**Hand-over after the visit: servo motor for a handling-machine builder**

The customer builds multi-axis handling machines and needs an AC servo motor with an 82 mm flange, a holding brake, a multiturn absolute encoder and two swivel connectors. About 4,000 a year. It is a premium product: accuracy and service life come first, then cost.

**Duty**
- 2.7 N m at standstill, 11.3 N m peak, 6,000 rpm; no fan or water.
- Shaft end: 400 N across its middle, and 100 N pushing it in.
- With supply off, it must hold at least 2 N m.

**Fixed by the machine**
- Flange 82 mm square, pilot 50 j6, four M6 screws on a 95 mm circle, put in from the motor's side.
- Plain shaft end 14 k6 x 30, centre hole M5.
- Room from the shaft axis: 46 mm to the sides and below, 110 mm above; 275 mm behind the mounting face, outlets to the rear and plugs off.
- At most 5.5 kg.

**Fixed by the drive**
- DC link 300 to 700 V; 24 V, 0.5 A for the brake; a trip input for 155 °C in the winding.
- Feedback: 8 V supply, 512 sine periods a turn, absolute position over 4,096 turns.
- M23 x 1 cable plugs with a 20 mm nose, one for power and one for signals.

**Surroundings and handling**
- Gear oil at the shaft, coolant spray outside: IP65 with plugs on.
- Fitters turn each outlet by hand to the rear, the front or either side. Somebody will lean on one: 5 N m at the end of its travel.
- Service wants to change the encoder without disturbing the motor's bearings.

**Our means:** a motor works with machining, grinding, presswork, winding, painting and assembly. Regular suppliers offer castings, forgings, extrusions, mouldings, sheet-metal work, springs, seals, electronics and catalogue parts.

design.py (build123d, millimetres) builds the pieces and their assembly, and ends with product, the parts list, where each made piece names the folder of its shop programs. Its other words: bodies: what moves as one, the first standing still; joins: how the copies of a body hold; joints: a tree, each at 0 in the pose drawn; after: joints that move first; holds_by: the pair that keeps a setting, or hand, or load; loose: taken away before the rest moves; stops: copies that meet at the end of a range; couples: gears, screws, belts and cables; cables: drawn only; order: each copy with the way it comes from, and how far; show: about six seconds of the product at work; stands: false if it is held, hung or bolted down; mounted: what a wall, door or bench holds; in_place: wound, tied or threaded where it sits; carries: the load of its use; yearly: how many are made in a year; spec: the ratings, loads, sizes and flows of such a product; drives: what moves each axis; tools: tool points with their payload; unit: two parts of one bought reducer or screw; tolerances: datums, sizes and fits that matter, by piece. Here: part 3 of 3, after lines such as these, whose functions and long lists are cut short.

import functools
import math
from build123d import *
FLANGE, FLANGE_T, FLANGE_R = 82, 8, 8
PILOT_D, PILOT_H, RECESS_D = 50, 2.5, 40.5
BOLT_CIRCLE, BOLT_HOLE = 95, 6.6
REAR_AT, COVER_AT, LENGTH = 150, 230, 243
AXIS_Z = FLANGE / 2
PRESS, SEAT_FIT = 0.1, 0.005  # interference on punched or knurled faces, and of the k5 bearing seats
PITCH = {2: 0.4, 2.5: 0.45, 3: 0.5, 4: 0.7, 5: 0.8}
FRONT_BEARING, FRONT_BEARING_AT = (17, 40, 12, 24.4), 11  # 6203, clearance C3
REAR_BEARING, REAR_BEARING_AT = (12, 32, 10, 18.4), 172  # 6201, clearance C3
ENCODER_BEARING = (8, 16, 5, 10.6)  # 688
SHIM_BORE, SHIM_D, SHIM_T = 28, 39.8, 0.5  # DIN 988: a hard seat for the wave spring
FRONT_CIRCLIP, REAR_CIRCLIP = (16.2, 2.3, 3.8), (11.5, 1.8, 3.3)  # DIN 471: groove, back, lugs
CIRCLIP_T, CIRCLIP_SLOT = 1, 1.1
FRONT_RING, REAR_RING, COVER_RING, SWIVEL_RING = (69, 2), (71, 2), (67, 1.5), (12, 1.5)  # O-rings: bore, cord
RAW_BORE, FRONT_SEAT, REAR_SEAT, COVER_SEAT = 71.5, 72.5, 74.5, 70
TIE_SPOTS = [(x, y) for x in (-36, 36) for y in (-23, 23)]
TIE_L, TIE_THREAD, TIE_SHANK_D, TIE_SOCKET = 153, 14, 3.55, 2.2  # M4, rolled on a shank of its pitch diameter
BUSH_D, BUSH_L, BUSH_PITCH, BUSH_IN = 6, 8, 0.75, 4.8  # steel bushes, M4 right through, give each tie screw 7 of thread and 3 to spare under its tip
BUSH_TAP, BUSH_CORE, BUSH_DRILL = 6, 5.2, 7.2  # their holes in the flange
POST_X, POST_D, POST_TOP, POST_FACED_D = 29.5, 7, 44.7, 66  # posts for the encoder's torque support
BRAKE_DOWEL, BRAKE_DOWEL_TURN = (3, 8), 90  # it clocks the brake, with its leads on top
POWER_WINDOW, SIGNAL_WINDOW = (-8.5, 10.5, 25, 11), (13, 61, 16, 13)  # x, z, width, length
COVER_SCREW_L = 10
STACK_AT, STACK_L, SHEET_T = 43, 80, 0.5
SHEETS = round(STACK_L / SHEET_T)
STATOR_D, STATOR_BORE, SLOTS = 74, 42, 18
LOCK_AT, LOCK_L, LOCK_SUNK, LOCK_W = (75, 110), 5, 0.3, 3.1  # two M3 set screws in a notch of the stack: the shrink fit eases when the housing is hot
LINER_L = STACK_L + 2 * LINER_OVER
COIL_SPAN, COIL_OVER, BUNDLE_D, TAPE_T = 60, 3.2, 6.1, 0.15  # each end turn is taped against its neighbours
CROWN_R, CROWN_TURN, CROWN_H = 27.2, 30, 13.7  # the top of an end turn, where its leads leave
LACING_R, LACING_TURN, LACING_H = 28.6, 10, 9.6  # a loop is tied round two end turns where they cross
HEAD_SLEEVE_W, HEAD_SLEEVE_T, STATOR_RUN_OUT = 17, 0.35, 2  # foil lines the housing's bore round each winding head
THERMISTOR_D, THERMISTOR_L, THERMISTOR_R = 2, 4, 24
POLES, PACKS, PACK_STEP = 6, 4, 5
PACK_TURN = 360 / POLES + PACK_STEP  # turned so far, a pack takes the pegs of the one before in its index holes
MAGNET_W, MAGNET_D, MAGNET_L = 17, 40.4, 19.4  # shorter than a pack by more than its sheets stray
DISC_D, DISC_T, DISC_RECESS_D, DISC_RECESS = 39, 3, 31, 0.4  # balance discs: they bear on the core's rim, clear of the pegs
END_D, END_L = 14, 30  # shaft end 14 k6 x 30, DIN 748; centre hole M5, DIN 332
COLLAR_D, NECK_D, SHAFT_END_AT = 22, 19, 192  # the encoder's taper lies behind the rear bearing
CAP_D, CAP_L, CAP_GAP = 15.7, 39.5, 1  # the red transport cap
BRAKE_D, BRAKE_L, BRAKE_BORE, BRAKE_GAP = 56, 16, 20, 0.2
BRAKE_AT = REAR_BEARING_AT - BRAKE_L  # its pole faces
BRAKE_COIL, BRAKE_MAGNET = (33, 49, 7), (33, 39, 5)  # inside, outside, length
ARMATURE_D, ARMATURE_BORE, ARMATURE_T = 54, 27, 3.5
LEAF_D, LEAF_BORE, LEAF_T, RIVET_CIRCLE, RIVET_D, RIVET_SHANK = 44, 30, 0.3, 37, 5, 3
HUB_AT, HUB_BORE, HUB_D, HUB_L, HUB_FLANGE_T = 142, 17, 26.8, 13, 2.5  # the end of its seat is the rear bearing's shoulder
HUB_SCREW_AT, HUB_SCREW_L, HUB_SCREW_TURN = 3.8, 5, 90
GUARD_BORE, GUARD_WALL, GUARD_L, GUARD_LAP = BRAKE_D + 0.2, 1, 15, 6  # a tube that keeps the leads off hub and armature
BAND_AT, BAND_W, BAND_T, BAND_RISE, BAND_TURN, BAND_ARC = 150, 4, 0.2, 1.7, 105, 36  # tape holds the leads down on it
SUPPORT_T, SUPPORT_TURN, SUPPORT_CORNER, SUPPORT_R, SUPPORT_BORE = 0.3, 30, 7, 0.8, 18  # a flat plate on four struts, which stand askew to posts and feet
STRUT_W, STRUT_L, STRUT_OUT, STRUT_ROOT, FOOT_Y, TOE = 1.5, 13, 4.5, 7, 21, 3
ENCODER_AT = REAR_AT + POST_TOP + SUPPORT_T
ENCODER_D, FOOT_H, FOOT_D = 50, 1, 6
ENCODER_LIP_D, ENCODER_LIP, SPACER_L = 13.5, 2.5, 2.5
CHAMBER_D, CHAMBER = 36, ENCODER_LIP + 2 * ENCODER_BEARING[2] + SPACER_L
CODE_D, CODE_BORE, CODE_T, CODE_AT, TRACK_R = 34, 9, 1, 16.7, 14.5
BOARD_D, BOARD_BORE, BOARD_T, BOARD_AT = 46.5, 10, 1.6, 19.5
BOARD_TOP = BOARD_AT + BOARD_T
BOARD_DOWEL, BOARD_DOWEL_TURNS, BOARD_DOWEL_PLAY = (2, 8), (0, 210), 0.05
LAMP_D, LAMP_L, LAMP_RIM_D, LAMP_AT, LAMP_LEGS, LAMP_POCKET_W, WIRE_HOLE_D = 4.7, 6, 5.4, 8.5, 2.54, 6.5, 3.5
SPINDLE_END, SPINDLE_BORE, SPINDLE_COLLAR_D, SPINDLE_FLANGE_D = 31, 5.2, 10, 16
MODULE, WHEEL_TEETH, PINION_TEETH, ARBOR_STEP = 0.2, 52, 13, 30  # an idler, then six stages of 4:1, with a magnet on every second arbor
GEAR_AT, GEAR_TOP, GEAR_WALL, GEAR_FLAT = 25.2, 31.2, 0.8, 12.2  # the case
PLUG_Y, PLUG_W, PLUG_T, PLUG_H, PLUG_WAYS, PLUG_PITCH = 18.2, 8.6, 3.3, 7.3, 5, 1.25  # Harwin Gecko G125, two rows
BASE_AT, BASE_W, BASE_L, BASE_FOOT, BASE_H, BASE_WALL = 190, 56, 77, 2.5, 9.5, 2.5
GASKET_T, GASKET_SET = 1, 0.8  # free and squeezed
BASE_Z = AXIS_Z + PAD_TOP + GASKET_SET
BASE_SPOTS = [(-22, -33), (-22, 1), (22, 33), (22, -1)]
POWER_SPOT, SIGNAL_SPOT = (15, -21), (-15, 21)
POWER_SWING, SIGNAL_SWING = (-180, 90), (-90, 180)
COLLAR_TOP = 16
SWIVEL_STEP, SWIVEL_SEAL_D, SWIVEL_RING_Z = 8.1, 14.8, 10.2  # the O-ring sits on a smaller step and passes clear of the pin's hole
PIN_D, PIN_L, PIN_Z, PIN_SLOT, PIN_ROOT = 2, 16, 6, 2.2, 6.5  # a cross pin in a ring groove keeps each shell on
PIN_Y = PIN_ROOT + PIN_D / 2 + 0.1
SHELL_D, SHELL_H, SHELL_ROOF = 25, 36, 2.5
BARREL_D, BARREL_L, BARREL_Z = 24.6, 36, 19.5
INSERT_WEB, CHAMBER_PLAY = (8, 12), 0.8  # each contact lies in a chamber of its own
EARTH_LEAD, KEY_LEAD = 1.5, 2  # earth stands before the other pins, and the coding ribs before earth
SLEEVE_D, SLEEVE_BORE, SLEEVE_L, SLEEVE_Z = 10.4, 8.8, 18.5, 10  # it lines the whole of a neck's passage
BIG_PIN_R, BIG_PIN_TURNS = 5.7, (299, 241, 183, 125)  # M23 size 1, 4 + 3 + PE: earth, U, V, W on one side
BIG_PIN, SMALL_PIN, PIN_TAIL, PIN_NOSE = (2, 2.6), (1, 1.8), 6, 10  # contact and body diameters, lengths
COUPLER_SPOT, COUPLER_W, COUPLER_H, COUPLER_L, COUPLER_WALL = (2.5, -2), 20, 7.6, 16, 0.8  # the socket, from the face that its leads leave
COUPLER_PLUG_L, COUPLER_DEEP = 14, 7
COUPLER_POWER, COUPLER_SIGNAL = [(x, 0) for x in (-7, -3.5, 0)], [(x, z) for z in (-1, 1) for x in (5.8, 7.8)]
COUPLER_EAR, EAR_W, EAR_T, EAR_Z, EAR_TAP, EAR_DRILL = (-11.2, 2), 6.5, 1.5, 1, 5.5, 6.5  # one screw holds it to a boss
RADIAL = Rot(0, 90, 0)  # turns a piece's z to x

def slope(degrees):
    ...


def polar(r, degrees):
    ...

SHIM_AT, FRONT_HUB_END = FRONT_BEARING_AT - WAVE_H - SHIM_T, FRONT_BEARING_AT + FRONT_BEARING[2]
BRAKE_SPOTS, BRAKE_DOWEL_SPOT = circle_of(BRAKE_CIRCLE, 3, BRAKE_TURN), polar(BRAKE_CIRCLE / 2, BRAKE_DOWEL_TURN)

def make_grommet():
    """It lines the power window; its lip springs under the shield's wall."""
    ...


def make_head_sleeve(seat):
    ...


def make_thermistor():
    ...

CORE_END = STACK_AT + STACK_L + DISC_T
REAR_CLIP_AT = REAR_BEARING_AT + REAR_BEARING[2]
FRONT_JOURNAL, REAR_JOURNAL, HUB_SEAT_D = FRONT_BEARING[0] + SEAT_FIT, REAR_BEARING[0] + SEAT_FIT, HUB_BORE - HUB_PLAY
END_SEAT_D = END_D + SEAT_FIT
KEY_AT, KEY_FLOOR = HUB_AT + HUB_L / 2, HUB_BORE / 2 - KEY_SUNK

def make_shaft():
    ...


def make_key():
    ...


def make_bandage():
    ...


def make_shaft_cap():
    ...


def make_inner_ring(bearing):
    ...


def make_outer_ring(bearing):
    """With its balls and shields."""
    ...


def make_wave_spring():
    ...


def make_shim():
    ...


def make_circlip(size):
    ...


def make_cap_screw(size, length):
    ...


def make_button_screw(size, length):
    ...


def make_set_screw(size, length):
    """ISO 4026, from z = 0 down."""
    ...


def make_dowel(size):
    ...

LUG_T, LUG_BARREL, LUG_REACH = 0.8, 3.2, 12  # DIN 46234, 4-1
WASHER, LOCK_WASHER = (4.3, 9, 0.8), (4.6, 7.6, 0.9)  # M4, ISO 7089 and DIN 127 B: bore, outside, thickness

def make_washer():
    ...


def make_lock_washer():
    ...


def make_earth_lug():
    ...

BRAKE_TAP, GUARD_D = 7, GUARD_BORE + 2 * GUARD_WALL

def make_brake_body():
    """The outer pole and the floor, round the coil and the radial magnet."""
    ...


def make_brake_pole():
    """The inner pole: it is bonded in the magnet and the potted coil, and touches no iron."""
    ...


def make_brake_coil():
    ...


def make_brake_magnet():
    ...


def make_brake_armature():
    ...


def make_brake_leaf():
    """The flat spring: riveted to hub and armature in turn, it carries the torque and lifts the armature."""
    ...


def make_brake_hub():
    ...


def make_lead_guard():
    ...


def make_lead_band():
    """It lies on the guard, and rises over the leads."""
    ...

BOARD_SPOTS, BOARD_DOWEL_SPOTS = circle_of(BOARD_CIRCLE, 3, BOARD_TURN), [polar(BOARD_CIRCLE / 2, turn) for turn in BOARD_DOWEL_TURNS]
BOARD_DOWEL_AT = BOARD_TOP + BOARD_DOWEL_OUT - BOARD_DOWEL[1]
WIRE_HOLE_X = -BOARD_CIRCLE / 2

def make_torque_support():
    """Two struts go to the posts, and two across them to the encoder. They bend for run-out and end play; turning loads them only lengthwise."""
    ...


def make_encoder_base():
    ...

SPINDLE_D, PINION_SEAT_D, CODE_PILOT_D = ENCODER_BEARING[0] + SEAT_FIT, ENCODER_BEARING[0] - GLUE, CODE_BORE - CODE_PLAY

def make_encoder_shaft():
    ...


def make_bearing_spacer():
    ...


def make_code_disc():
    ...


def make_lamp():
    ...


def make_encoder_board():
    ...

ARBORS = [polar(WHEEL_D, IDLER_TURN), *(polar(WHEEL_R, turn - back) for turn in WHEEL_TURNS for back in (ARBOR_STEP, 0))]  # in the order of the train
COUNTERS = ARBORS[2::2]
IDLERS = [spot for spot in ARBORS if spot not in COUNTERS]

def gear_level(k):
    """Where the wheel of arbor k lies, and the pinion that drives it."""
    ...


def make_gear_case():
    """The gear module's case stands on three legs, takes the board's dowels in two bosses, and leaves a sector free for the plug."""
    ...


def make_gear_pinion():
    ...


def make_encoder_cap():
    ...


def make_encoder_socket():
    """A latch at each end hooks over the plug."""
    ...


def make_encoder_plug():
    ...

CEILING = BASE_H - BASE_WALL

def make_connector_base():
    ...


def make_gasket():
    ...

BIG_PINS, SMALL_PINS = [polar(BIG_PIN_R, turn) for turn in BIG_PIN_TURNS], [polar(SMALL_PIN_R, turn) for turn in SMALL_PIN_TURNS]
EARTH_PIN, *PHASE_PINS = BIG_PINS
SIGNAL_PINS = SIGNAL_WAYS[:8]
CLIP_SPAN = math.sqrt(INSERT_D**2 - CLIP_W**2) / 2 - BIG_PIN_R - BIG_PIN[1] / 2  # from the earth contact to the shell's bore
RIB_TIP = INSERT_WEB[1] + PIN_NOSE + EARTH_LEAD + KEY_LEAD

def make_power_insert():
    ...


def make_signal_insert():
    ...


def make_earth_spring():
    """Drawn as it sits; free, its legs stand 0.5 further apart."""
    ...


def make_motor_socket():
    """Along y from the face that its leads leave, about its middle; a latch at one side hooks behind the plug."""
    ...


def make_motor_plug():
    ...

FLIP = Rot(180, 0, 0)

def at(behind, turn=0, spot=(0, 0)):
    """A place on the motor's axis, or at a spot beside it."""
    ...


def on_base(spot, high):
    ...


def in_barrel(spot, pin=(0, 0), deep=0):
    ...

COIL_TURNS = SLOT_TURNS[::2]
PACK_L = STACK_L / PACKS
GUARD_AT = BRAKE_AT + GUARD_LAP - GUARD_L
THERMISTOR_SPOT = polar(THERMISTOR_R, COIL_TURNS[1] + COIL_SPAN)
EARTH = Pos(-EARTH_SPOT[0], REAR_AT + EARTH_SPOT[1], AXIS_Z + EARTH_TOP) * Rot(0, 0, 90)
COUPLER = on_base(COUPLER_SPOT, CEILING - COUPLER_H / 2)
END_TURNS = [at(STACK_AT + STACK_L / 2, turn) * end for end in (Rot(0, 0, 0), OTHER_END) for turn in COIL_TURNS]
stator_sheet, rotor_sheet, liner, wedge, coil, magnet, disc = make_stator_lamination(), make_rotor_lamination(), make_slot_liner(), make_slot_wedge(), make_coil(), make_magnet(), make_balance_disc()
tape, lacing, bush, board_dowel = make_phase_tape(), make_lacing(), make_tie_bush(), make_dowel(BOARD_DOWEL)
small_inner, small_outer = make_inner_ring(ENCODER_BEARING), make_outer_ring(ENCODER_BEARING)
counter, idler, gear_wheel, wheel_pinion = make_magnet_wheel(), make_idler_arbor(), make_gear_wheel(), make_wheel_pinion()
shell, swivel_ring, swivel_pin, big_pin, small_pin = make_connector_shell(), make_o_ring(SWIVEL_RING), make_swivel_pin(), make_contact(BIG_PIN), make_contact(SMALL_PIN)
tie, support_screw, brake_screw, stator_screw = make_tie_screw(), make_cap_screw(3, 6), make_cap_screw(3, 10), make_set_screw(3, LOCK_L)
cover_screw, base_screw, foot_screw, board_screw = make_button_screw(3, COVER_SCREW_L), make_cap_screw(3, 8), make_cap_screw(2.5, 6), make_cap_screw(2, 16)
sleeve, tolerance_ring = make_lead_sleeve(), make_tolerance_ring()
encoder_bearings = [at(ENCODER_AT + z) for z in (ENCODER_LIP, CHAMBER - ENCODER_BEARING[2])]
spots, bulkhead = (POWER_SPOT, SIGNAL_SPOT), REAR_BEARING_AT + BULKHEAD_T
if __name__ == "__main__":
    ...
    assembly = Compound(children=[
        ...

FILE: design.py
        *[place * Location((0, 0, STACK_L / 2), (0, 0, LACING_TURN)) * lacing for place in END_TURNS],  # Lacing
        at(STACK_AT - HEAD_SLEEVE_W) * make_head_sleeve(FRONT_SEAT),  # Front head sleeve-1
        at(STACK_AT + STACK_L + STATOR_RUN_OUT) * make_head_sleeve(REAR_SEAT),  # Rear head sleeve-1
        at(STACK_AT + STACK_L + COIL_OVER, spot=THERMISTOR_SPOT) * make_thermistor(),  # Thermistor-1
        at(0) * make_shaft(),  # Shaft-1
        *[place * disc for place in (at(STACK_AT - DISC_T), at(CORE_END) * FLIP)],  # Balance disc
        *[at(STACK_AT + k * SHEET_T, k * PACKS // SHEETS * PACK_TURN) * rotor_sheet for k in range(SHEETS)],  # Rotor lamination
        *[at(STACK_AT + (k + 0.5) * PACK_L - MAGNET_L / 2, k * PACK_STEP + 360 * pole / POLES) * magnet for k in range(PACKS) for pole in range(POLES)],  # Magnet
        at(STACK_AT) * make_bandage(),  # Bandage-1
        at(-CAP_GAP) * FLIP * make_shaft_cap(),  # Shaft cap-1
        at(SHIM_AT) * make_shim(),  # Shim-1
        at(SHIM_AT + SHIM_T) * make_wave_spring(),  # Wave spring-1
        at(FRONT_BEARING_AT - CIRCLIP_T) * make_circlip(FRONT_CIRCLIP),  # Front circlip-1
        at(FRONT_BEARING_AT) * make_inner_ring(FRONT_BEARING),  # Front bearing inner ring-1
        at(FRONT_BEARING_AT) * make_outer_ring(FRONT_BEARING),  # Front bearing outer ring-1
        at(REAR_BEARING_AT) * make_inner_ring(REAR_BEARING),  # Rear bearing inner ring-1
        at(REAR_BEARING_AT) * make_outer_ring(REAR_BEARING),  # Rear bearing outer ring-1
        at(REAR_CLIP_AT) * make_circlip(REAR_CIRCLIP),  # Rear circlip-1
        at(bulkhead - BRAKE_DOWEL[1], spot=BRAKE_DOWEL_SPOT) * make_dowel(BRAKE_DOWEL),  # Brake dowel-1
        at(BRAKE_AT) * make_brake_body(),  # Brake body-1
        at(BRAKE_AT) * make_brake_pole(),  # Brake inner pole-1
        at(BRAKE_AT + 1) * make_brake_coil(),  # Brake coil-1
        at(BRAKE_AT + 1 + BRAKE_COIL[2]) * make_brake_magnet(),  # Brake magnet-1
        at(BRAKE_AT - ARMATURE_T) * make_brake_armature(),  # Brake armature-1
        at(BRAKE_AT - ARMATURE_T - LEAF_T) * make_brake_leaf(),  # Brake leaf spring-1
        at(HUB_AT) * make_brake_hub(),  # Brake hub-1
        at(KEY_AT) * Pos(KEY_FLOOR, 0, 0) * RADIAL * make_key(),  # Key-1
        at(HUB_AT + HUB_SCREW_AT, HUB_SCREW_TURN) * Pos(HUB_SEAT_D / 2 + HUB_SCREW_L, 0, 0) * RADIAL * make_set_screw(4, HUB_SCREW_L),  # Hub screw-1
        *[at(bulkhead, spot=spot) * brake_screw for spot in BRAKE_SPOTS],  # Brake screw
        at(GUARD_AT) * make_lead_guard(),  # Lead guard-1
        at(BAND_AT, BAND_TURN) * make_lead_band(),  # Lead band-1
        at(REAR_AT) * make_grommet(),  # Grommet-1
        at(ENCODER_AT - SUPPORT_T) * make_torque_support(),  # Torque support-1
        *[at(ENCODER_AT, spot=(x, 0)) * support_screw for x in (-POST_X, POST_X)],  # Support screw
        *[at(ENCODER_AT - SUPPORT_T, spot=(0, y)) * FLIP * foot_screw for y in (-FOOT_Y, FOOT_Y)],  # Foot screw
        at(ENCODER_AT) * make_encoder_base(),  # Encoder base-1
        at(ENCODER_AT) * make_encoder_shaft(),  # Encoder shaft-1
        *[place * small_inner for place in encoder_bearings],  # Encoder bearing inner ring
        *[place * small_outer for place in encoder_bearings],  # Encoder bearing outer ring
        at(ENCODER_AT + ENCODER_LIP + ENCODER_BEARING[2]) * make_bearing_spacer(),  # Bearing spacer-1
        at(ENCODER_AT + CODE_AT) * make_code_disc(),  # Code disc-1
        at(ENCODER_AT + LAMP_AT, spot=(-TRACK_R, 0)) * make_lamp(),  # Infrared LED-1
        at(ENCODER_AT + BOARD_AT) * make_encoder_board(),  # Encoder board-1
        *[at(ENCODER_AT + BOARD_DOWEL_AT, spot=spot) * board_dowel for spot in BOARD_DOWEL_SPOTS],  # Board dowel
        at(ENCODER_AT + BOARD_TOP, spot=(0, PLUG_Y)) * make_encoder_socket(),  # Encoder socket-1
        at(ENCODER_AT + BOARD_TOP, spot=(0, PLUG_Y)) * make_encoder_plug(),  # Encoder plug-1
        at(ENCODER_AT) * make_gear_case(),  # Gear case-1
        at(ENCODER_AT + gear_level(0)) * make_gear_pinion(),  # Gear pinion-1
        *[at(ENCODER_AT, spot=spot) * counter for spot in COUNTERS],  # Magnet wheel
        *[at(ENCODER_AT, spot=spot) * idler for spot in IDLERS],  # Idler arbor
        *[at(ENCODER_AT + gear_level(k), spot=spot) * gear_wheel for k, spot in enumerate(ARBORS)],  # Gear wheel
        *[at(ENCODER_AT + gear_level(k + 1), spot=spot) * wheel_pinion for k, spot in enumerate(ARBORS[:-1])],  # Wheel pinion
        *[at(ENCODER_AT + GEAR_TOP, spot=spot) * board_screw for spot in BOARD_SPOTS],  # Board screw
        at(ENCODER_AT) * make_encoder_cap(),  # Encoder cap-1
        at(ENCODER_AT + SPINDLE_END) * make_cap_screw(4, 50),  # Encoder screw-1
        EARTH * make_earth_lug(),  # Earth lug-1
        EARTH * Pos(0, 0, LUG_T) * make_washer(),  # Earth washer-1
        EARTH * Pos(0, 0, LUG_T + WASHER[2]) * make_lock_washer(),  # Lock washer-1
        EARTH * Pos(0, 0, LUG_T + WASHER[2] + LOCK_WASHER[2]) * make_button_screw(4, 8),  # Earth screw-1
        on_base((0, 0), -(GASKET_SET + GASKET_T) / 2) * make_gasket(),  # Gasket-1
        on_base((0, 0), 0) * make_connector_base(),  # Connector base-1
        *[on_base(spot, BASE_FOOT) * base_screw for spot in BASE_SPOTS],  # Base screw
        *[on_base(spot, COLLAR_TOP + SWIVEL_RING_Z) * swivel_ring for spot in spots],  # Swivel O-ring
        *[on_base(spot, COLLAR_TOP) * shell for spot in spots],  # Connector shell
        *[on_base(spot, COLLAR_TOP) * Pos(-PIN_L / 2, -PIN_Y, PIN_Z) * RADIAL * swivel_pin for spot in spots],  # Swivel pin
        *[on_base(spot, COLLAR_TOP) * tolerance_ring for spot in spots],  # Tolerance ring
        COUPLER * make_motor_socket(),  # Motor socket-1
        COUPLER * make_motor_plug(),  # Motor plug-1
        on_base(COUPLER_EAR, EAR_Z - EAR_T) * FLIP * support_screw,  # Socket screw-1
        in_barrel(POWER_SPOT) * make_power_insert(),  # Power insert-1
        in_barrel(POWER_SPOT, polar(BIG_PIN_R + (BIG_PIN[1] + CLIP_SPAN) / 2, BIG_PIN_TURNS[0])) * Rot(0, 0, BIG_PIN_TURNS[0]) * make_earth_spring(),  # Earth spring-1
        in_barrel(SIGNAL_SPOT) * make_signal_insert(),  # Signal insert-1
        *[on_base(spot, SLEEVE_Z) * sleeve for spot in spots],  # Lead sleeve
        *[in_barrel(POWER_SPOT, pin, INSERT_WEB[0] + EARTH_LEAD * (pin == EARTH_PIN)) * big_pin for pin in BIG_PINS],  # Power contact
        *[in_barrel(spot, pin, INSERT_WEB[0]) * small_pin for spot, pins in zip(spots, (SMALL_PINS, SIGNAL_PINS)) for pin in pins],  # Signal contact
    ])

# ---------------------------------------------------------------- Wiring

PHASE_WIRE, LINK_WIRE, PAIR_WIRE, SIGNAL_WIRE, LAMP_WIRE = 1.6, 1.2, 1, 0.7, 0.6  # over the insulation: 1 mm2 thin-wall ETFE for 600 V and 150 C, sleeved coil wire, 0.25, 0.09 and 0.05 mm2
BEND = 3.2  # wire diameters
CROWN_AT = STACK_AT + STACK_L + CROWN_H
LINK_AT, RUN_AT, RISER_AT, LOOP_AT = CROWN_AT + 4.2, GUARD_AT - 1.5, REAR_AT + POWER_WINDOW[1], COVER_AT + 3
PASSAGE_R = (GUARD_D + PHASE_WIRE) / 2 + 0.05  # on the lead guard, under its band
PLUG_END = COUPLER_L - COUPLER_DEEP + COUPLER_PLUG_L


def round_axis(r, turn, behind):
    return (at(behind) * Pos(*polar(r, turn))).position


def lead(d, colour, corners, swivel=None):
    """A wire along corners, each rounded to the bend that it bears. Its last bend may turn with a connector."""
    corners = [Vector(c) for c in corners]
    ways = [(b - a).normalized() for a, b in zip(corners, corners[1:])]
    points = [(corners[0], ways[0])]
    for corner, before, after in zip(corners[1:], ways, ways[1:]):
        back = BEND * d * slope(before.get_angle(after) / 2)
        points += [(corner - before * back, before), (corner + after * back, after)]
    points.append((corners[-1], ways[-1]))
    points = [p for k, p in enumerate(points) if k == 0 or (p[0] - points[k - 1][0]).length > 0.3]
    return {"d": d, "finish": f"{colour} plastic", "through": [[swivel if swivel and p.Z > BASE_Z + COLLAR_TOP else "frame", list(p), list(w)] for p, w in points]}

def to_contact(spot, pin, high=4):
    """Corners from the foot of a swivel up to a contact's tail; the higher contacts take the places further from the barrel."""
    tail = in_barrel(spot, pin, INSERT_WEB[0] + EARTH_LEAD * (pin == EARTH_PIN) - PIN_TAIL).position
    x, y = spot[0] + 0.55 * pin[0], BASE_AT + spot[1] - 0.6 + 0.45 * pin[1]
    return [(x, y, BASE_Z + high), (x, y, tail.Z), tail]


def crown(k, beside=0):
    """Where an end of coil k leaves the rear winding head: its angle."""
    return COIL_TURNS[k % len(COIL_TURNS)] + CROWN_TURN + beside


def link(first, second, star=False):
    """Each phase's links run at a level of their own, inside the crowns; those of the star point run outside."""
    a, b = crown(first, 3), crown(second, 3 if star else -3)
    run, level, steps = (CROWN_R + 3.5, LINK_AT, 4) if star else (CROWN_R - 3, LINK_AT + first % 3 * (LINK_WIRE + 0.1), 5)
    tops = [round_axis(run if 0 < k < steps else CROWN_R, a + (b - a) * k / steps, level) for k in range(steps + 1)]
    return lead(LINK_WIRE, "amber", [round_axis(CROWN_R, a, CROWN_AT), *tops, round_axis(CROWN_R, b, CROWN_AT)])


def in_coupler(way, along):
    return (COUPLER * Pos(way[0], along, way[1])).position


def to_plug(foot, way, low, loop):
    """Corners up through the front window, back along the pocket's floor, and in a service loop to the motor's plug."""
    end = in_coupler(way, PLUG_END)
    return [foot, (foot.X, foot.Y, BASE_Z - low), (foot.X, end.Y + loop, BASE_Z - low - 1.2), (end.X, end.Y + loop, end.Z), end]


def phase_lead(k, turn, colour):
    """It swings out round the links, if it has far to go."""
    start = crown(k, -3)
    bypass = [round_axis(PASSAGE_R + 2, start + math.copysign(12, turn - start), RUN_AT - 2)] * (abs(turn - start) > 10)
    return lead(PHASE_WIRE, colour, [round_axis(CROWN_R, start, CROWN_AT), round_axis(CROWN_R, start, CROWN_AT + 3.4), *bypass, round_axis(PASSAGE_R, turn, RUN_AT),
                                     *to_plug(round_axis(PASSAGE_R, turn, RISER_AT), COUPLER_POWER[k], 4.5, 6.5)])


def thermistor_lead(k, turn):
    """It rises inside the winding head, clear of the stator's bore, and crosses over it."""
    side, angle = k - 0.5, COIL_TURNS[1] + COIL_SPAN
    tip = round_axis(THERMISTOR_R, angle + math.degrees(THERMISTOR_D / 2 / THERMISTOR_R), STACK_AT + STACK_L + COIL_OVER + THERMISTOR_L - 1.2 - side)
    over = [round_axis(r, angle + ahead + 3 * side, CROWN_AT + high) for r, ahead, high in ((23, 15, -7.5 - side), (23, 19, 1.5), (33.5, 19, 1.5))]
    return lead(PAIR_WIRE, "white", [tip, *over, round_axis(PASSAGE_R - 0.3, turn, GUARD_AT), *to_plug(round_axis(PASSAGE_R - 0.3, turn, RISER_AT), COUPLER_SIGNAL[k], 4.6, 4)])


def brake_lead(k, turn, colour):
    return lead(PAIR_WIRE, colour, to_plug(round_axis(BRAKE_D / 2, turn, RISER_AT + 2.5), COUPLER_SIGNAL[2 + k], 6.2, 6))


def head_lead(d, colour, way, pin):
    """From the motor's socket through the power swivel."""
    start = in_coupler(way, 0)
    return lead(d, colour, [start, start - Vector(0, 3, 0), *to_contact(POWER_SPOT, pin, CEILING - COUPLER_H / 2 + 0.4 * pin[1])], "power connector")


def earth_lead():
    """Its bow lets the head lie aside while the lug is screwed down."""
    barrel, bow = (EARTH * Pos(LUG_REACH, 0, LUG_BARREL / 2)).position, Vector(0, 8, 0)
    return lead(PHASE_WIRE, "green-yellow", [barrel, barrel + bow, barrel + bow + Vector(12, 0, 0), *to_contact(POWER_SPOT, EARTH_PIN, -2)], "power connector")


def encoder_lead(way, pin, colour):
    row, column = divmod(way, PLUG_WAYS - 1)
    top = at(ENCODER_AT + BOARD_TOP + PLUG_H, spot=((column - (PLUG_WAYS - 1) / 2) * PLUG_PITCH, PLUG_Y + (row - 0.5) * PLUG_PITCH)).position
    foot, *rest = to_contact(SIGNAL_SPOT, pin)
    side, loop = AXIS_Z + ENCODER_D / 2 - 0.8 + 0.2 * pin[1], LOOP_AT - (row + column) * SIGNAL_WIRE * 1.4
    return lead(SIGNAL_WIRE, colour, [top, (top.X, loop, top.Z), (foot[0], loop, side), (foot[0], foot[1], side), *rest], "signal connector")


def lamp_lead(side, colour):
    spot = lambda x, y, z: at(ENCODER_AT + z, spot=(x, y * side)).position
    return lead(LAMP_WIRE, colour, [spot(-TRACK_R, LAMP_LEGS / 2, LAMP_AT - 2), spot(-TRACK_R, LAMP_LEGS / 2, 3), spot(WIRE_HOLE_X, 1, 3), spot(WIRE_HOLE_X, 1, BOARD_AT)])


# Rails, all from the drive in its cabinet, which also holds the fuses, the current limit and the stop circuit: without supply the brake closes.
#   U, V, W: three-phase PWM from a 300 to 700 V link, 7.5 A at standstill and 34 A peak; 2 mm contacts and 1 mm2 leads, through the motor's plug, to coils 1, 2 and 3.
#            Each phase is three coils in series; coils 7, 8 and 9 end in the star point.
#   Earth:   a leading 2 mm contact, its spring to the power connector's shell, and an unbroken 1 mm2 lead to the lug on the rear shield.
#            Bare joint faces take it on to housing, front shield, cover and connector base.
#   Brake:   24 V, 0.35 A from the drive's brake output; two 1 mm contacts, through the motor's plug, to the brake's coil.
#   Thermistor: the drive's 155 C trip input; two 1 mm contacts, through the motor's plug.
#   Encoder: 8 V, 0.15 A, with sine, cosine and RS-485 pairs to the drive's feedback input; eight 1 mm contacts to the plug on the board.
#            The board makes 5 V, 0.5 A at most, for its chips and, through a resistor, feeds the infrared LED.
# The head's leads are cut 5 longer than drawn, for the swivels' twist
PHASE_COLOURS, PAIR_COLOURS = ("black", "brown", "grey"), ("white", "white", "red", "blue")
CABLES = [
    *[phase_lead(k, turn, PHASE_COLOURS[k]) for k, turn in enumerate((92, 100, 108))],
    *[link(k, k + 3) for k in range(6)], link(6, 7, star=True), link(7, 8, star=True),
    thermistor_lead(0, 116), thermistor_lead(1, 120), brake_lead(0, 117, "red"), brake_lead(1, 122, "blue"),
    *[head_lead(PHASE_WIRE, *words) for words in zip(PHASE_COLOURS, COUPLER_POWER, PHASE_PINS)],
    *[head_lead(PAIR_WIRE, *words) for words in zip(PAIR_COLOURS, COUPLER_SIGNAL, SMALL_PINS)],
    earth_lead(),
    *[encoder_lead(way, SIGNAL_PINS[pin], colour) for way, (pin, colour) in enumerate(zip((2, 0, 3, 4, 7, 1, 5, 6), ("red", "blue", "grey", "green", "white", "brown", "pink", "black")))],
    lamp_lead(1, "red"), lamp_lead(-1, "black"),
]

# ---------------------------------------------------------------- Product


def copies(name, count, first=1):
    return [f"{name}-{k}" for k in range(first, first + count)]


def made(folder, material, finish, **more):
    return {"folder": folder, "material": material, "finish": finish, **more}


def bought(name, material, finish, grams, **more):
    return {"bought": name, "material": material, "finish": finish, "grams": grams, **more}


def put(names, way, travel):
    return {"put": [names] if isinstance(names, str) else names, "from": way, "travel": travel}


def fits(*seats):
    """Bands of round seats: diameter, a place along the axis, band."""
    return {"features": [{"at": [d / 2, 0, z], "size": band} for d, z, band in seats]}


def outward(turn):
    return list(round_axis(1, turn, 0) - round_axis(0, 0, 0))


FRONT, REAR, ABOVE, BELOW = [0, -1, 0], [0, 1, 0], [0, 0, 1], [0, 0, -1]
PAINT = "#232327 paint"
BRAKE = f"permanent-magnet holding brake 2.2 N m, 24 V 0.35 A, bore {HUB_BORE} with keyway, 56 x 30"
MOTOR_PLUG = "keyed wire-to-wire {} with latch, 3 power ways 630 V 16 A and 4 signal ways, 125 C"
GEARBOX = "multiturn encoder gearbox, module 0.2, six stages of 4:1, three two-pole magnets"
BRAKE_THREADS = [{"male": False, "d": 3, "pitch": PITCH[3], "from": [x, y, BRAKE_L], "to": [x, y, BRAKE_L - BRAKE_TAP]} for x, y in BRAKE_SPOTS]
HUB_THREADS = [{"male": False, "d": 4, "pitch": PITCH[4], "from": [*polar(HUB_D / 2, HUB_SCREW_TURN), HUB_SCREW_AT], "to": [*polar(HUB_BORE / 2, HUB_SCREW_TURN), HUB_SCREW_AT]}]
BUSH_THREADS = [{"male": male, "d": d, "pitch": pitch, "from": [0, 0, BUSH_L], "to": [0, 0, 0]} for male, d, pitch in ((True, BUSH_D, BUSH_PITCH), (False, 4, PITCH[4]))]
FLANGE_THREADS = [{"male": False, "d": BUSH_D, "pitch": BUSH_PITCH, "from": [x, y, FLANGE_T], "to": [x, y, FLANGE_T - BUSH_TAP]} for x, y in TIE_SPOTS]
STATOR_SHEETS, ROTOR_SHEETS = copies("Stator lamination", SHEETS), copies("Rotor lamination", SHEETS)
MAGNETS, LINERS, WEDGES, COILS = copies("Magnet", PACKS * POLES), copies("Slot liner", SLOTS), copies("Slot wedge", SLOTS), copies("Coil", SLOTS // 2)
TAPES, LACINGS, BUSHES = copies("Phase tape", len(END_TURNS)), copies("Lacing", len(END_TURNS)), copies("Tie bush", len(TIE_SPOTS))
SLOT_COILS = [COILS[k // 2 if k % 2 == 0 else (k - 3) // 2] for k in range(SLOTS)]
POWER_CONTACTS, SIGNAL_CONTACTS = copies("Power contact", 4) + copies("Signal contact", 4), copies("Signal contact", 8, 5)
BRAKE_FIXED, BRAKE_TURNING = ["Brake body-1", "Brake inner pole-1", "Brake coil-1", "Brake magnet-1"], ["Brake hub-1", "Brake leaf spring-1", "Brake armature-1"]
WHEELS, PINIONS = copies("Gear wheel", len(ARBORS)), copies("Wheel pinion", len(ARBORS) - 1)
ARBOR_PIECES = [f"Magnet wheel-{COUNTERS.index(spot) + 1}" if spot in COUNTERS else f"Idler arbor-{IDLERS.index(spot) + 1}" for spot in ARBORS]
ARBOR_JOINTS = [f"counter {COUNTERS.index(spot) + 1}" if spot in COUNTERS else f"idler {IDLERS.index(spot) + 1}" for spot in ARBORS]
LOCKED_SCREWS = [("Socket screw", 1, "Connector base-1"), ("Stator screw", len(LOCK_AT), "Housing-1"), ("Hub screw", 1, "Brake hub-1"), ("Brake screw", 3, "Brake body-1"), ("Encoder screw", 1, "Shaft-1"),
                 ("Foot screw", 2, "Encoder base-1"), ("Board screw", 3, "Encoder base-1"), *[(name, count, "Rear shield-1") for name, count in (("Support screw", 2), ("Cover screw", 4), ("Base screw", 4))]]
AXIS = {"at": [0, 0, AXIS_Z], "axis": FRONT}
END_BAND, JOURNAL_BAND, SPINDLE_BAND = [-0.004, 0.007], [-0.004, 0.004], [-0.004, 0.002]  # on the sizes as drawn: 14 k6, 17 and 12 k5, 8 k5
PILOT_BAND = [-0.005, 0.011]  # 50 j6; the lathe can stray 0.002 below it, so every pilot is gauged
STACK_BAND = [-0.03, 0.06]  # with the housing's H7, the stack stays a shrink fit

product = {
    "name": "AC servo motor, 82 mm flange, with holding brake and multiturn encoder",
    "yearly": 4000,
    "pieces": {
        "Front shield": made("front_shield", "aluminium A380", "aluminium", threads=FLANGE_THREADS),
        "Housing": made("housing", "aluminium 6063-T6", PAINT),
        "Rear shield": made("rear_shield", "aluminium A356", PAINT),
        "Encoder cover": made("encoder_cover", "aluminium A380", PAINT),
        "Tie screw": made("tie_screw", "bolt steel 23MnB4", "blackened steel", threads=[{"male": True, "d": 4, "pitch": PITCH[4], "from": [0, 0, TIE_THREAD - TIE_L], "to": [0, 0, -TIE_L]}]),
        "Rating plate": made("rating_plate", "PET", "silver plastic"),
        "Stator lamination": made("stator_lamination", "electrical steel M400-50A", "grey steel"),
        "Slot liner": made("slot_liner", "PET", "ivory plastic"),  # aramid-faced polyester, class F
        "Slot wedge": made("slot_wedge", "PET", "ivory plastic"),  # aramid-faced polyester, class F
        "Shaft": made("shaft", "steel C45", "bright steel"),
        "Rotor lamination": made("rotor_lamination", "electrical steel M400-50A", "grey steel"),
        "Balance disc": made("balance_disc", "aluminium 6061-T6", "aluminium"),
        "Lead guard": made("lead_guard", "phenolic laminate", "#6b4a2b plastic"),
        "Grommet": made("grommet", "silicone", "black rubber"),
        "Torque support": made("torque_support", "stainless spring steel 301", "stainless steel", flexible=True),
        "Encoder base": made("encoder_base", "aluminium 6061-T6", "aluminium"),
        "Encoder shaft": made("encoder_shaft", "stainless steel 303", "stainless steel"),
        "Bearing spacer": made("bearing_spacer", "aluminium 6061-T6", "aluminium"),
        "Encoder board": made("encoder_board", "FR4", "green"),
        "Encoder cap": made("encoder_cap", "PA6", "dark grey plastic"),
        "Gasket": made("gasket", "rubber FKM", "black rubber"),
        "Connector base": made("connector_base", "aluminium A380", PAINT),
        "Connector shell": made("connector_shell", "zinc", PAINT),
        "Earth spring": made("earth_spring", "phosphor bronze", "tin", flexible=True),
        "Coil": bought("enamelled copper wire 0.8, class F, 2 x 20 turns wound in place", "copper", "copper", 48),
        "Phase tape": bought("polyester-glass insulating tape, class F, wound to 0.15", "glass fibre", "ivory plastic", 0.2),
        "Lacing": bought("flat polyester lacing cord 0.8 x 0.3, class F", "polyester", "white plastic", 0.01, flexible=True),
        **{f"{end} head sleeve": bought("self-adhesive aramid-polyester insulating tape 17 x 0.35, class F", "aramid paper", "ivory plastic", 1.5, flexible=True) for end in ("Front", "Rear")},
        "Lead band": bought("self-adhesive glass cloth tape 4 x 0.2, class F", "glass fibre", "white plastic", 0.2, flexible=True),
        "Thermistor": bought("PTC thermistor bead 155 C", "ceramic", "blue plastic", 0.1),
        "Magnet": bought("NdFeB loaf magnet N38UH 17 x 3.7 x 19.4", "neodymium", "nickel", 7.6),
        "Bandage": bought("resin-filled glass banding tape 0.3", "glass fibre", "#c9b27a plastic", 5.5),
        "Shaft cap": bought("dip-moulded vinyl cap 14 x 40", "TPE", "#c8202c plastic", 2.5),
        "Shaft seal": bought("rotary shaft seal 16 x 28 x 7, type A, fkm", "rubber FKM", "#4a2e28 rubber", 6),
        "Wave spring": bought("wave spring washer for bearing 6203, 39.6 x 33.2 x 0.5, 70 N", "spring steel", "bright steel", 1.4, flexible=True),
        "Shim": bought("shim ring 28 x 40 x 0.5, steel, DIN 988", "steel strip, cold rolled", "bright steel", 2.5),
        "Key": bought("parallel key DIN6885 A 5 x 5 x 12, steel C45", "steel C45", "bright steel", 2.14),
        "Front circlip": bought("shaft circlip DIN 471 17 x 1, groove 16.2 x 1.1", "spring steel", "blackened spring steel", 0.8),
        "Rear circlip": bought("shaft circlip DIN 471 12 x 1, groove 11.5 x 1.1", "spring steel", "blackened spring steel", 0.5),
        "Front bearing inner ring": {"bought": "BEARING 6203"},
        "Front bearing outer ring": {"bought": "BEARING 6203"},
        "Rear bearing inner ring": {"bought": "BEARING 6201"},
        "Rear bearing outer ring": {"bought": "BEARING 6201"},
        "Encoder bearing inner ring": {"bought": "BEARING 688"},
        "Encoder bearing outer ring": {"bought": "BEARING 688"},
        **{f"{name} O-ring": {"bought": "ORING {}x{}".format(*size), "material": "rubber FKM"} for name, size in (("Front", FRONT_RING), ("Rear", REAR_RING), ("Cover", COVER_RING), ("Swivel", SWIVEL_RING))},
        "Brake body": bought(BRAKE, "mild steel S235", "zinc steel", 115, threads=BRAKE_THREADS),
        "Brake inner pole": bought(BRAKE, "mild steel S235", "zinc steel", 45),
        "Brake coil": bought(BRAKE, "copper, potted", "copper", 35),
        "Brake magnet": bought(BRAKE, "neodymium", "nickel", 12),
        "Brake armature": bought(BRAKE, "mild steel S235", "nitrided grey steel", 45),
        "Brake leaf spring": bought(BRAKE, "spring steel", "blackened spring steel", 3.4),
        "Brake hub": bought(BRAKE, "aluminium 7075-T6", "aluminium", 18, threads=HUB_THREADS),
        "Code disc": bought("glass code disc 34 x 9 x 1, 512 lines with nonius tracks", "glass", "clear", 2.1),
        "Infrared LED": bought("infrared LED 850 nm 20 mA, TO-46 with lens", "steel and glass", "gold", 0.3),
        "Encoder socket": bought("board socket with latches Harwin Gecko G125, 2 x 5 ways, 2 A, 150 C", "PA46-GF30", "black plastic", 0.3),
        "Encoder plug": bought("keyed plug Harwin Gecko G125, 2 x 5 ways, 2 A, 150 C", "PA46-GF30", "black plastic", 0.3),
        "Motor socket": bought(MOTOR_PLUG.format("socket"), "PBT-GF30 V0", "black plastic", 3),
        "Motor plug": bought(MOTOR_PLUG.format("plug"), "PBT-GF30 V0", "ivory plastic", 2.5),
        "Gear case": bought(GEARBOX, "PPS-GF40", "black plastic", 4),
        "Gear pinion": bought(GEARBOX, "brass C360", "brass", 0.3),
        "Magnet wheel": bought(GEARBOX, "neodymium on a steel arbor", "nickel", 0.26),
        "Idler arbor": bought(GEARBOX, "stainless steel 420", "stainless steel", 0.04),
        "Gear wheel": bought(GEARBOX, "PEEK", "ivory plastic", 0.11),
        "Wheel pinion": bought(GEARBOX, "brass C360", "brass", 0.03),
        "Swivel pin": bought(f"grooved pin {PIN_D} x {PIN_L}, half-length taper grooves, stainless, ISO 8745", "stainless steel 303", "blackened steel", 0.39),
        "Tolerance ring": bought("tolerance ring 16 x 4 for a shaft groove, stainless, slips at 1.5 N m", "stainless spring steel 301", "stainless steel", 0.35, flexible=True),
        "Tie bush": bought(f"thin-wall threaded insert M4, outside M{BUSH_D} x {BUSH_PITCH}, {BUSH_L} long, steel", "alloy steel 42CrMo4", "zinc steel", 0.9, threads=BUSH_THREADS),
        "Power insert": bought("M23 pin insert 4 + 3 + PE, leading earth, 630 V", "PA6-GF30 V0", "orange plastic", 5),
        "Signal insert": bought("M23 pin insert 12 ways, 160 V", "PA6-GF30 V0", "green plastic", 4.7),
        "Lead sleeve": bought(f"insulating sleeve 8.8 x 0.8, 4 kV, cut to {SLEEVE_L}", "silicone", "black rubber", 0.5),
        "Power contact": bought("M23 crimp pin contact 2 mm with retaining clip, 630 V 30 A", "brass C360", "gold", 0.7),
        "Signal contact": bought("M23 crimp pin contact 1 mm with retaining clip, 250 V 7 A", "brass C360", "gold", 0.3),
        "Earth lug": bought("bare crimp ring terminal DIN 46234 4-1, M4, 0.5-1 mm2", "copper, tinned", "tin", 0.6),
        "Earth washer": {"bought": "ISO7089 M4"},
        "Lock washer": bought("spring lock washer M4, DIN 127 B, 4.1 x 7.6 x 0.9", "zinc steel", "zinc steel", 0.19),
        "Cover screw": {"bought": f"ISO7380 M3x{COVER_SCREW_L}", "finish": "blackened steel"},
        "Base screw": {"bought": "ISO4762 M3x8", "finish": "blackened steel"},
        "Stator screw": {"bought": f"ISO4026 M3x{LOCK_L}"},
        "Hub screw": {"bought": f"ISO4026 M4x{HUB_SCREW_L}"},
        "Support screw": {"bought": "ISO4762 M3x6"},
        "Socket screw": {"bought": "ISO4762 M3x6"},
        "Brake screw": {"bought": "ISO4762 M3x10"},
        "Brake dowel": {"bought": "ISO2338 {}x{}".format(*BRAKE_DOWEL)},
        "Board dowel": {"bought": "ISO2338 {}x{}".format(*BOARD_DOWEL)},
        "Foot screw": {"bought": "ISO4762 M2.5x6"},
        "Board screw": {"bought": "ISO4762 M2x16"},
        "Encoder screw": {"bought": "ISO4762 M4x50"},
        "Earth screw": {"bought": "ISO7380 M4x8"},
    },
    "bodies": {
        "frame": ["Housing-1", "Front shield-1", "Rear shield-1"],
        "rotor": ["Shaft-1", *ROTOR_SHEETS, *MAGNETS, "Bandage-1", *copies("Balance disc", 2), "Front bearing inner ring-1", "Rear bearing inner ring-1", "Front circlip-1", "Rear circlip-1", "Brake hub-1",
                  "Key-1", "Hub screw-1", "Encoder shaft-1", *copies("Encoder bearing inner ring", 2), "Code disc-1", "Gear pinion-1", "Encoder screw-1"],
        "armature": ["Brake armature-1", "Brake leaf spring-1"],  # the leaf bends between hub and armature
        "cap": ["Shaft cap-1"],
        **{f"arbor {k + 1}": [arbor, WHEELS[k], *PINIONS[k:k + 1]] for k, arbor in enumerate(ARBOR_PIECES)},
        "power connector": ["Connector shell-1", "Swivel pin-1", "Power insert-1", "Earth spring-1", *POWER_CONTACTS],
        "signal connector": ["Connector shell-2", "Swivel pin-2", "Signal insert-1", *SIGNAL_CONTACTS],
    },
    "joins": [
        *[[a, b, "weld"] for a, b in zip(STATOR_SHEETS, STATOR_SHEETS[1:])],  # laser seams in the six grooves
        *[[sheet, "Housing-1", "press"] for sheet in STATOR_SHEETS],  # shrunk in
        *[[liner, STATOR_SHEETS[0], "glue"] for liner in LINERS],  # impregnating resin bonds each liner to all the sheets
        *[[name, coil, "glue"] for names in (LINERS, WEDGES) for name, coil in zip(names, SLOT_COILS)],
        *[[tape, COILS[k % len(COILS)], "glue"] for k, tape in enumerate(TAPES)], *[[cord, tape, "tie"] for cord, tape in zip(LACINGS, TAPES)],
        ["Thermistor-1", "Coil-2", "glue"], ["Front head sleeve-1", "Housing-1", "glue"], ["Rear head sleeve-1", "Housing-1", "glue"],
        *[[a, b, "press"] for a, b in zip(ROTOR_SHEETS, ROTOR_SHEETS[1:])],  # by their pegs
        *[[name, "Shaft-1", "press"] for name in (*ROTOR_SHEETS, *copies("Balance disc", 2), "Front bearing inner ring-1", "Rear bearing inner ring-1")],
        *[[name, ROTOR_SHEETS[(2 * (k // POLES) + 1) * SHEETS // PACKS // 2], "glue"] for k, name in enumerate(MAGNETS)],  # each to all the sheets of its pack
        *[["Bandage-1", name, "glue"] for name in MAGNETS],
        ["Front circlip-1", "Shaft-1", "snap"], ["Rear circlip-1", "Shaft-1", "snap"],
        ["Shaft seal-1", "Front shield-1", "press"],  # drawn as it sits: its rubber jacket is 0.2 larger
        ["Lead guard-1", "Brake body-1", "glue"], ["Lead band-1", "Lead guard-1", "glue"], ["Grommet-1", "Rear shield-1", "snap"], ["Brake dowel-1", "Rear shield-1", "press"],
        ["Rating plate-1", "Housing-1", "glue"],
        *[[name, "Encoder shaft-1", "press"] for name in copies("Encoder bearing inner ring", 2)],  # the second against the spacer, to the preload
        *[[name, "Encoder base-1", "glue"] for name in copies("Encoder bearing outer ring", 2)], *[[name, "Encoder base-1", "press"] for name in copies("Board dowel", 2)],
        ["Code disc-1", "Encoder shaft-1", "glue"], ["Gear pinion-1", "Encoder shaft-1", "glue"], ["Infrared LED-1", "Encoder base-1", "glue"],
        ["Encoder socket-1", "Encoder board-1", "solder"], ["Encoder cap-1", "Encoder base-1", "snap"],
        ["Encoder plug-1", "Encoder socket-1", "snap"], ["Motor plug-1", "Motor socket-1", "snap"],
        *[[f"Swivel pin-{k}", f"Connector shell-{k}", "press"] for k in (1, 2)],
        *[[name, "Connector base-1", "press"] for name in copies("Lead sleeve", 2)], *[[name, "Connector base-1", "snap"] for name in copies("Tolerance ring", 2)],
        ["Power insert-1", "Connector shell-1", "snap"], ["Signal insert-1", "Connector shell-2", "snap"],
        *[[name, "Power insert-1", "snap"] for name in POWER_CONTACTS], *[[name, "Signal insert-1", "snap"] for name in SIGNAL_CONTACTS],
        *[[screw, tapped, "glue"] for name, count, tapped in LOCKED_SCREWS for screw in copies(name, count)],  # medium thread lock, which a key still undoes
        *[[screw, bush, "glue"] for screw, bush in zip(copies("Tie screw", len(BUSHES)), BUSHES)],  # likewise
        *[[bush, "Front shield-1", "glue"] for bush in BUSHES],  # high-strength thread lock
    ],
    "joints": [
        {"name": "shaft", "type": "hinge", "on": "frame", "moves": "rotor", **AXIS, "after": {"brake": BRAKE_GAP}},
        {"name": "brake", "type": "slide", "on": "rotor", "moves": "armature", "at": [0, BRAKE_AT, AXIS_Z], "axis": FRONT, "range": [0, BRAKE_GAP], "holds_by": ["Brake body-1", "Brake armature-1"]},
        {"name": "cap", "type": "slide", "on": "rotor", "moves": "cap", **AXIS, "range": [0, END_L + 10], "loose": True},
        *[{"name": name, "type": "hinge", "on": "frame", "moves": f"arbor {k + 1}", "at": list(at(ENCODER_AT + GEAR_AT, spot=ARBORS[k]).position), "axis": FRONT} for k, name in enumerate(ARBOR_JOINTS)],
        {"name": "power swivel", "type": "hinge", "on": "frame", "moves": "power connector", "at": list(on_base(POWER_SPOT, COLLAR_TOP).position), "axis": ABOVE, "range": list(POWER_SWING),
         "holds_by": ["Tolerance ring-1", "Connector shell-1"]},
        {"name": "signal swivel", "type": "hinge", "on": "frame", "moves": "signal connector", "at": list(on_base(SIGNAL_SPOT, COLLAR_TOP).position), "axis": ABOVE, "range": list(SIGNAL_SWING),
         "holds_by": ["Tolerance ring-2", "Connector shell-2"], "after": {"power swivel": -90}},  # the power barrel stands in its way
    ],
    "stops": [
        {"joint": "brake", "at": 0, "between": ["Brake armature-1", "Brake body-1"]}, {"joint": "brake", "at": BRAKE_GAP, "between": ["Brake leaf spring-1", "Brake hub-1"]},
        *[{"joint": joint, "at": end, "between": [f"Connector shell-{k + 1}", "Connector base-1"]} for k, (joint, swing) in enumerate((("power swivel", POWER_SWING), ("signal swivel", SIGNAL_SWING))) for end in swing],
    ],
    "couples": [{"follows": name, "drive": drive, "ratio": -PINION_TEETH / WHEEL_TEETH if gear in PINIONS else -1, "between": [wheel, gear], "unit": True}
                for name, wheel, drive, gear in zip(ARBOR_JOINTS, WHEELS, ["shaft", *ARBOR_JOINTS], ["Gear pinion-1", *PINIONS])],
    "drives": [{"joint": "shaft", "by": [STATOR_SHEETS[SHEETS // 2], "Magnet-13"], "rated": 2.7, "peak": 11.3, "speed": 6000 * 6, "brake": True}],  # rated: at standstill
    "tools": [{"on": "Shaft-1", "at": [0, -END_L / 2, AXIS_Z], "payload_kg": 40}],
    "cables": CABLES,
    # Tightening torques in N m: tie screws 2, crosswise; earth and hub screws 1.5; encoder screw 1.2; base, cover and support screws 1;
    # brake screws 0.6, evenly in turn; foot and stator screws 0.5; socket screw 0.25; board screws 0.1.
    "order": [
        {"group": "stator", "steps": [
            {"put": STATOR_SHEETS[:1]}, *[put(sheet, REAR, 2) for sheet in STATOR_SHEETS[1:]], put(LINERS, REAR, LINER_L + 1),
            put(WEDGES, REAR, LINER_L + 1), *[{"put": [name], "in_place": "wound"} for name in COILS],  # the inserter draws wedges and coils in together; the heads are formed afterwards
            *[{"put": [name], "in_place": "wound"} for name in TAPES], {"put": ["Thermistor-1"], "path": [[-6 * v for v in outward(COIL_TURNS[1] + COIL_SPAN)], [0, 20, 0]]}, {"put": LACINGS, "in_place": "tied"}]},
        {"group": "core", "steps": [{"put": ROTOR_SHEETS[:1]}, *[put(sheet, REAR, 2) for sheet in ROTOR_SHEETS[1:]]]},  # the die stacks each pack; four packs are plugged together
        {"group": "brake", "steps": [{"put": BRAKE_FIXED + BRAKE_TURNING}]},
        {"group": "rotor", "steps": [
            {"put": ["Shaft-1"]}, *[put(name, REAR, SHAFT_END_AT - STACK_AT + 5) for name in ("Balance disc-1", "@core", "Balance disc-2")],
            *[put(MAGNETS[pole + k * POLES], outward(k * PACK_STEP + 360 * pole / POLES), 5) for k in range(PACKS) for pole in range(POLES)], {"put": ["Bandage-1"], "in_place": "wound"},
            put("Key-1", outward(0), 6), put("@brake", REAR, 55), put(["Rear bearing inner ring-1", "Rear bearing outer ring-1"], REAR, 22), put("Rear circlip-1", REAR, 12),
            put("Hub screw-1", outward(HUB_SCREW_TURN), 24),  # with a feeler in the gap, the brake clamped to the bearing's outer ring, and the shaft pushed to the rear as the wave spring will push it
            put("Lead guard-1", FRONT, GUARD_AT + GUARD_L + END_L + 1),
            put(["Front bearing inner ring-1", "Front bearing outer ring-1"], FRONT, 55), put("Front circlip-1", FRONT, 42)]},
        {"group": "rear", "steps": [{"put": ["Rear shield-1"]}, put("Brake dowel-1", FRONT, 35), put("Rear O-ring-1", FRONT, 8), put("Grommet-1", ABOVE, 22)]},
        {"group": "front", "steps": [{"put": ["Front shield-1"]}, put(BUSHES, REAR, 22), put("Front O-ring-1", REAR, 14), put("Shim-1", REAR, 16), put("Wave spring-1", REAR, 16)]},
        {"group": "spindle", "steps": [
            {"put": ["Encoder shaft-1"]}, put(["Encoder bearing inner ring-2", "Encoder bearing outer ring-2"], FRONT, 28), put("Bearing spacer-1", FRONT, 23),
            put(["Encoder bearing inner ring-1", "Encoder bearing outer ring-1"], FRONT, 20)]},
        {"group": "board", "steps": [{"put": ["Encoder board-1"]}, put("Encoder socket-1", REAR, 5)]},
        {"group": "encoder", "steps": [
            {"put": ["Encoder base-1"]}, put("Infrared LED-1", FRONT, 16), put(copies("Board dowel", 2), REAR, 6), put("@spindle", REAR, 32),
            put("Code disc-1", REAR, 16),  # centred under a microscope, while the spindle turns in its own bearings
            put("@board", REAR, 14), put(["Gear case-1", "Gear pinion-1", *ARBOR_PIECES, *WHEELS, *PINIONS], REAR, 12),
            put(copies("Board screw", 3), REAR, 18), put("Encoder cap-1", REAR, 22), put("Torque support-1", FRONT, 13), put(copies("Foot screw", 2), FRONT, 13)]},
        {"group": "cover", "steps": [{"put": ["Encoder cover-1"]}, put("Cover O-ring-1", FRONT, 6)]},
        # The connector head is wired and tested on the bench: crimped leads go round each open elbow, through its neck, and latch in the motor's socket or the encoder's plug.
        {"group": "power insert", "steps": [{"put": ["Power insert-1"]}, put(POWER_CONTACTS, FRONT, RIB_TIP), put("Earth spring-1", FRONT, 10)]},
        {"group": "signal insert", "steps": [{"put": ["Signal insert-1"]}, put(SIGNAL_CONTACTS, FRONT, RIB_TIP)]},
        *[{"group": f"{name} elbow", "steps": [{"put": [f"Connector shell-{k + 1}"]}, put(f"@{name} insert", REAR, 30)]} for k, name in enumerate(("power", "signal"))],
        {"group": "head", "steps": [
            {"put": ["Connector base-1"]}, put(copies("Lead sleeve", 2), ABOVE, SLEEVE_L + 1), put(copies("Tolerance ring", 2), ABOVE, 14), put(copies("Swivel O-ring", 2), ABOVE, 6),
            put("Base screw-4", ABOVE, 10),  # it lies under the power elbow, which is swung aside to drive it
            put("@power elbow", ABOVE, 16), put("@signal elbow", ABOVE, 16), put("Swivel pin-1", [1, 0, 0], 22), put("Swivel pin-2", [-1, 0, 0], 22), put("Motor socket-1", BELOW, 10), put("Socket screw-1", BELOW, 10),
            {"put": ["Motor plug-1"], "path": [[0, COUPLER_DEEP + 1, 0], [0, 0, -12]]}]},  # on the motor's leads: it is plugged in with the head held over the pad
        {"put": ["Housing-1"]}, put("@stator", REAR, 125), put(copies("Stator screw", len(LOCK_AT)), outward(180), 6), put("Front head sleeve-1", FRONT, 36), put("Rear head sleeve-1", REAR, 26),
        put("@front", FRONT, 16), put("@rotor", REAR, 185), {"put": ["Lead band-1"], "in_place": "wound"},
        put("@rear", REAR, 52),  # the motor's plug goes through the window first and draws its leads taut; turning the shaft brings the brake onto its dowel
        put(copies("Brake screw", 3), REAR, 70), put(copies("Tie screw", 4), REAR, TIE_L + 75), put("Shaft seal-1", FRONT, 40),  # the seal goes on over a fitting sleeve
        put("@encoder", REAR, 55), put("Encoder screw-1", REAR, 62), put(copies("Support screw", 2), REAR, 50),
        put("Gasket-1", ABOVE, 5), *[put(name, ABOVE, 12) for name in ("Earth lug-1", "Earth washer-1", "Lock washer-1", "Earth screw-1")], put("@head", ABOVE, 8), put(copies("Base screw", 3), ABOVE, 16),
        put("Encoder plug-1", REAR, 20), put("@cover", REAR, 10), put(copies("Cover screw", 4), REAR, 22), put("Rating plate-1", [1, 0, 0], 3), put("Shaft cap-1", FRONT, END_L + 2),
    ],
    "show": [
        {"move": {"cap": END_L + 10}, "seconds": 0.7}, {"move": {"power swivel": -90}, "seconds": 0.7}, {"move": {"signal swivel": 90}, "seconds": 0.7},
        {"move": {"brake": BRAKE_GAP}, "seconds": 0.2}, {"move": {"shaft": 1800}, "seconds": 2.2}, {"move": {"shaft": 1080}, "seconds": 1.3}, {"move": {"brake": 0}, "seconds": 0.2},
    ],
    "carries": [{"on": ["Shaft-1"], "newtons": 400}],
    "tolerances": {
        "Front shield": fits((PILOT_D, -PILOT_H / 2, PILOT_BAND)),
        "Housing": fits((STATOR_D, STACK_AT + STACK_L / 2 - FLANGE_T, "H7")),
        "Stator lamination": fits((STATOR_D + PRESS, SHEET_T / 2, STACK_BAND)),
        "Shaft": fits((END_SEAT_D, -END_L / 2, END_BAND), (FRONT_JOURNAL, FRONT_BEARING_AT + FRONT_BEARING[2] / 2, JOURNAL_BAND), (REAR_JOURNAL, REAR_BEARING_AT + REAR_BEARING[2] / 2, JOURNAL_BAND)),
        "Encoder shaft": {"datums": [[SPINDLE_D / 2, 0, CHAMBER / 2], [SPINDLE_FLANGE_D / 2 - 1, 0, CODE_AT]], **fits((SPINDLE_D, CHAMBER / 2, SPINDLE_BAND))},
    },
    "stands": False,
    "mounted": ["Front shield-1"],
    "spec": {
        "size": [FLANGE, BASE_AT + SIGNAL_SPOT[1] + BARREL_L + CAP_L + CAP_GAP, BASE_Z + COLLAR_TOP + SHELL_H],
        "grams": 4700,
        "mates": [["Front shield-1", f"PCD {BOLT_CIRCLE}"], ["Connector shell-1", "M23x1"], ["Connector shell-2", "M23x1"]],
        "volts": 400, "watts": 850, "ip": 65,  # with both plugs screwed on
        "loads": [{"joint": "shaft", "newton_metres": 11.3}, {"on": "Shaft-1", "newtons": 100, "way": REAR, "at": [0, -END_L, AXIS_Z]},
                  {"joint": "power swivel", "newton_metres": 5}, {"joint": "signal swivel", "newton_metres": 5}],  # a hand on the plug, against the stop
    },
}
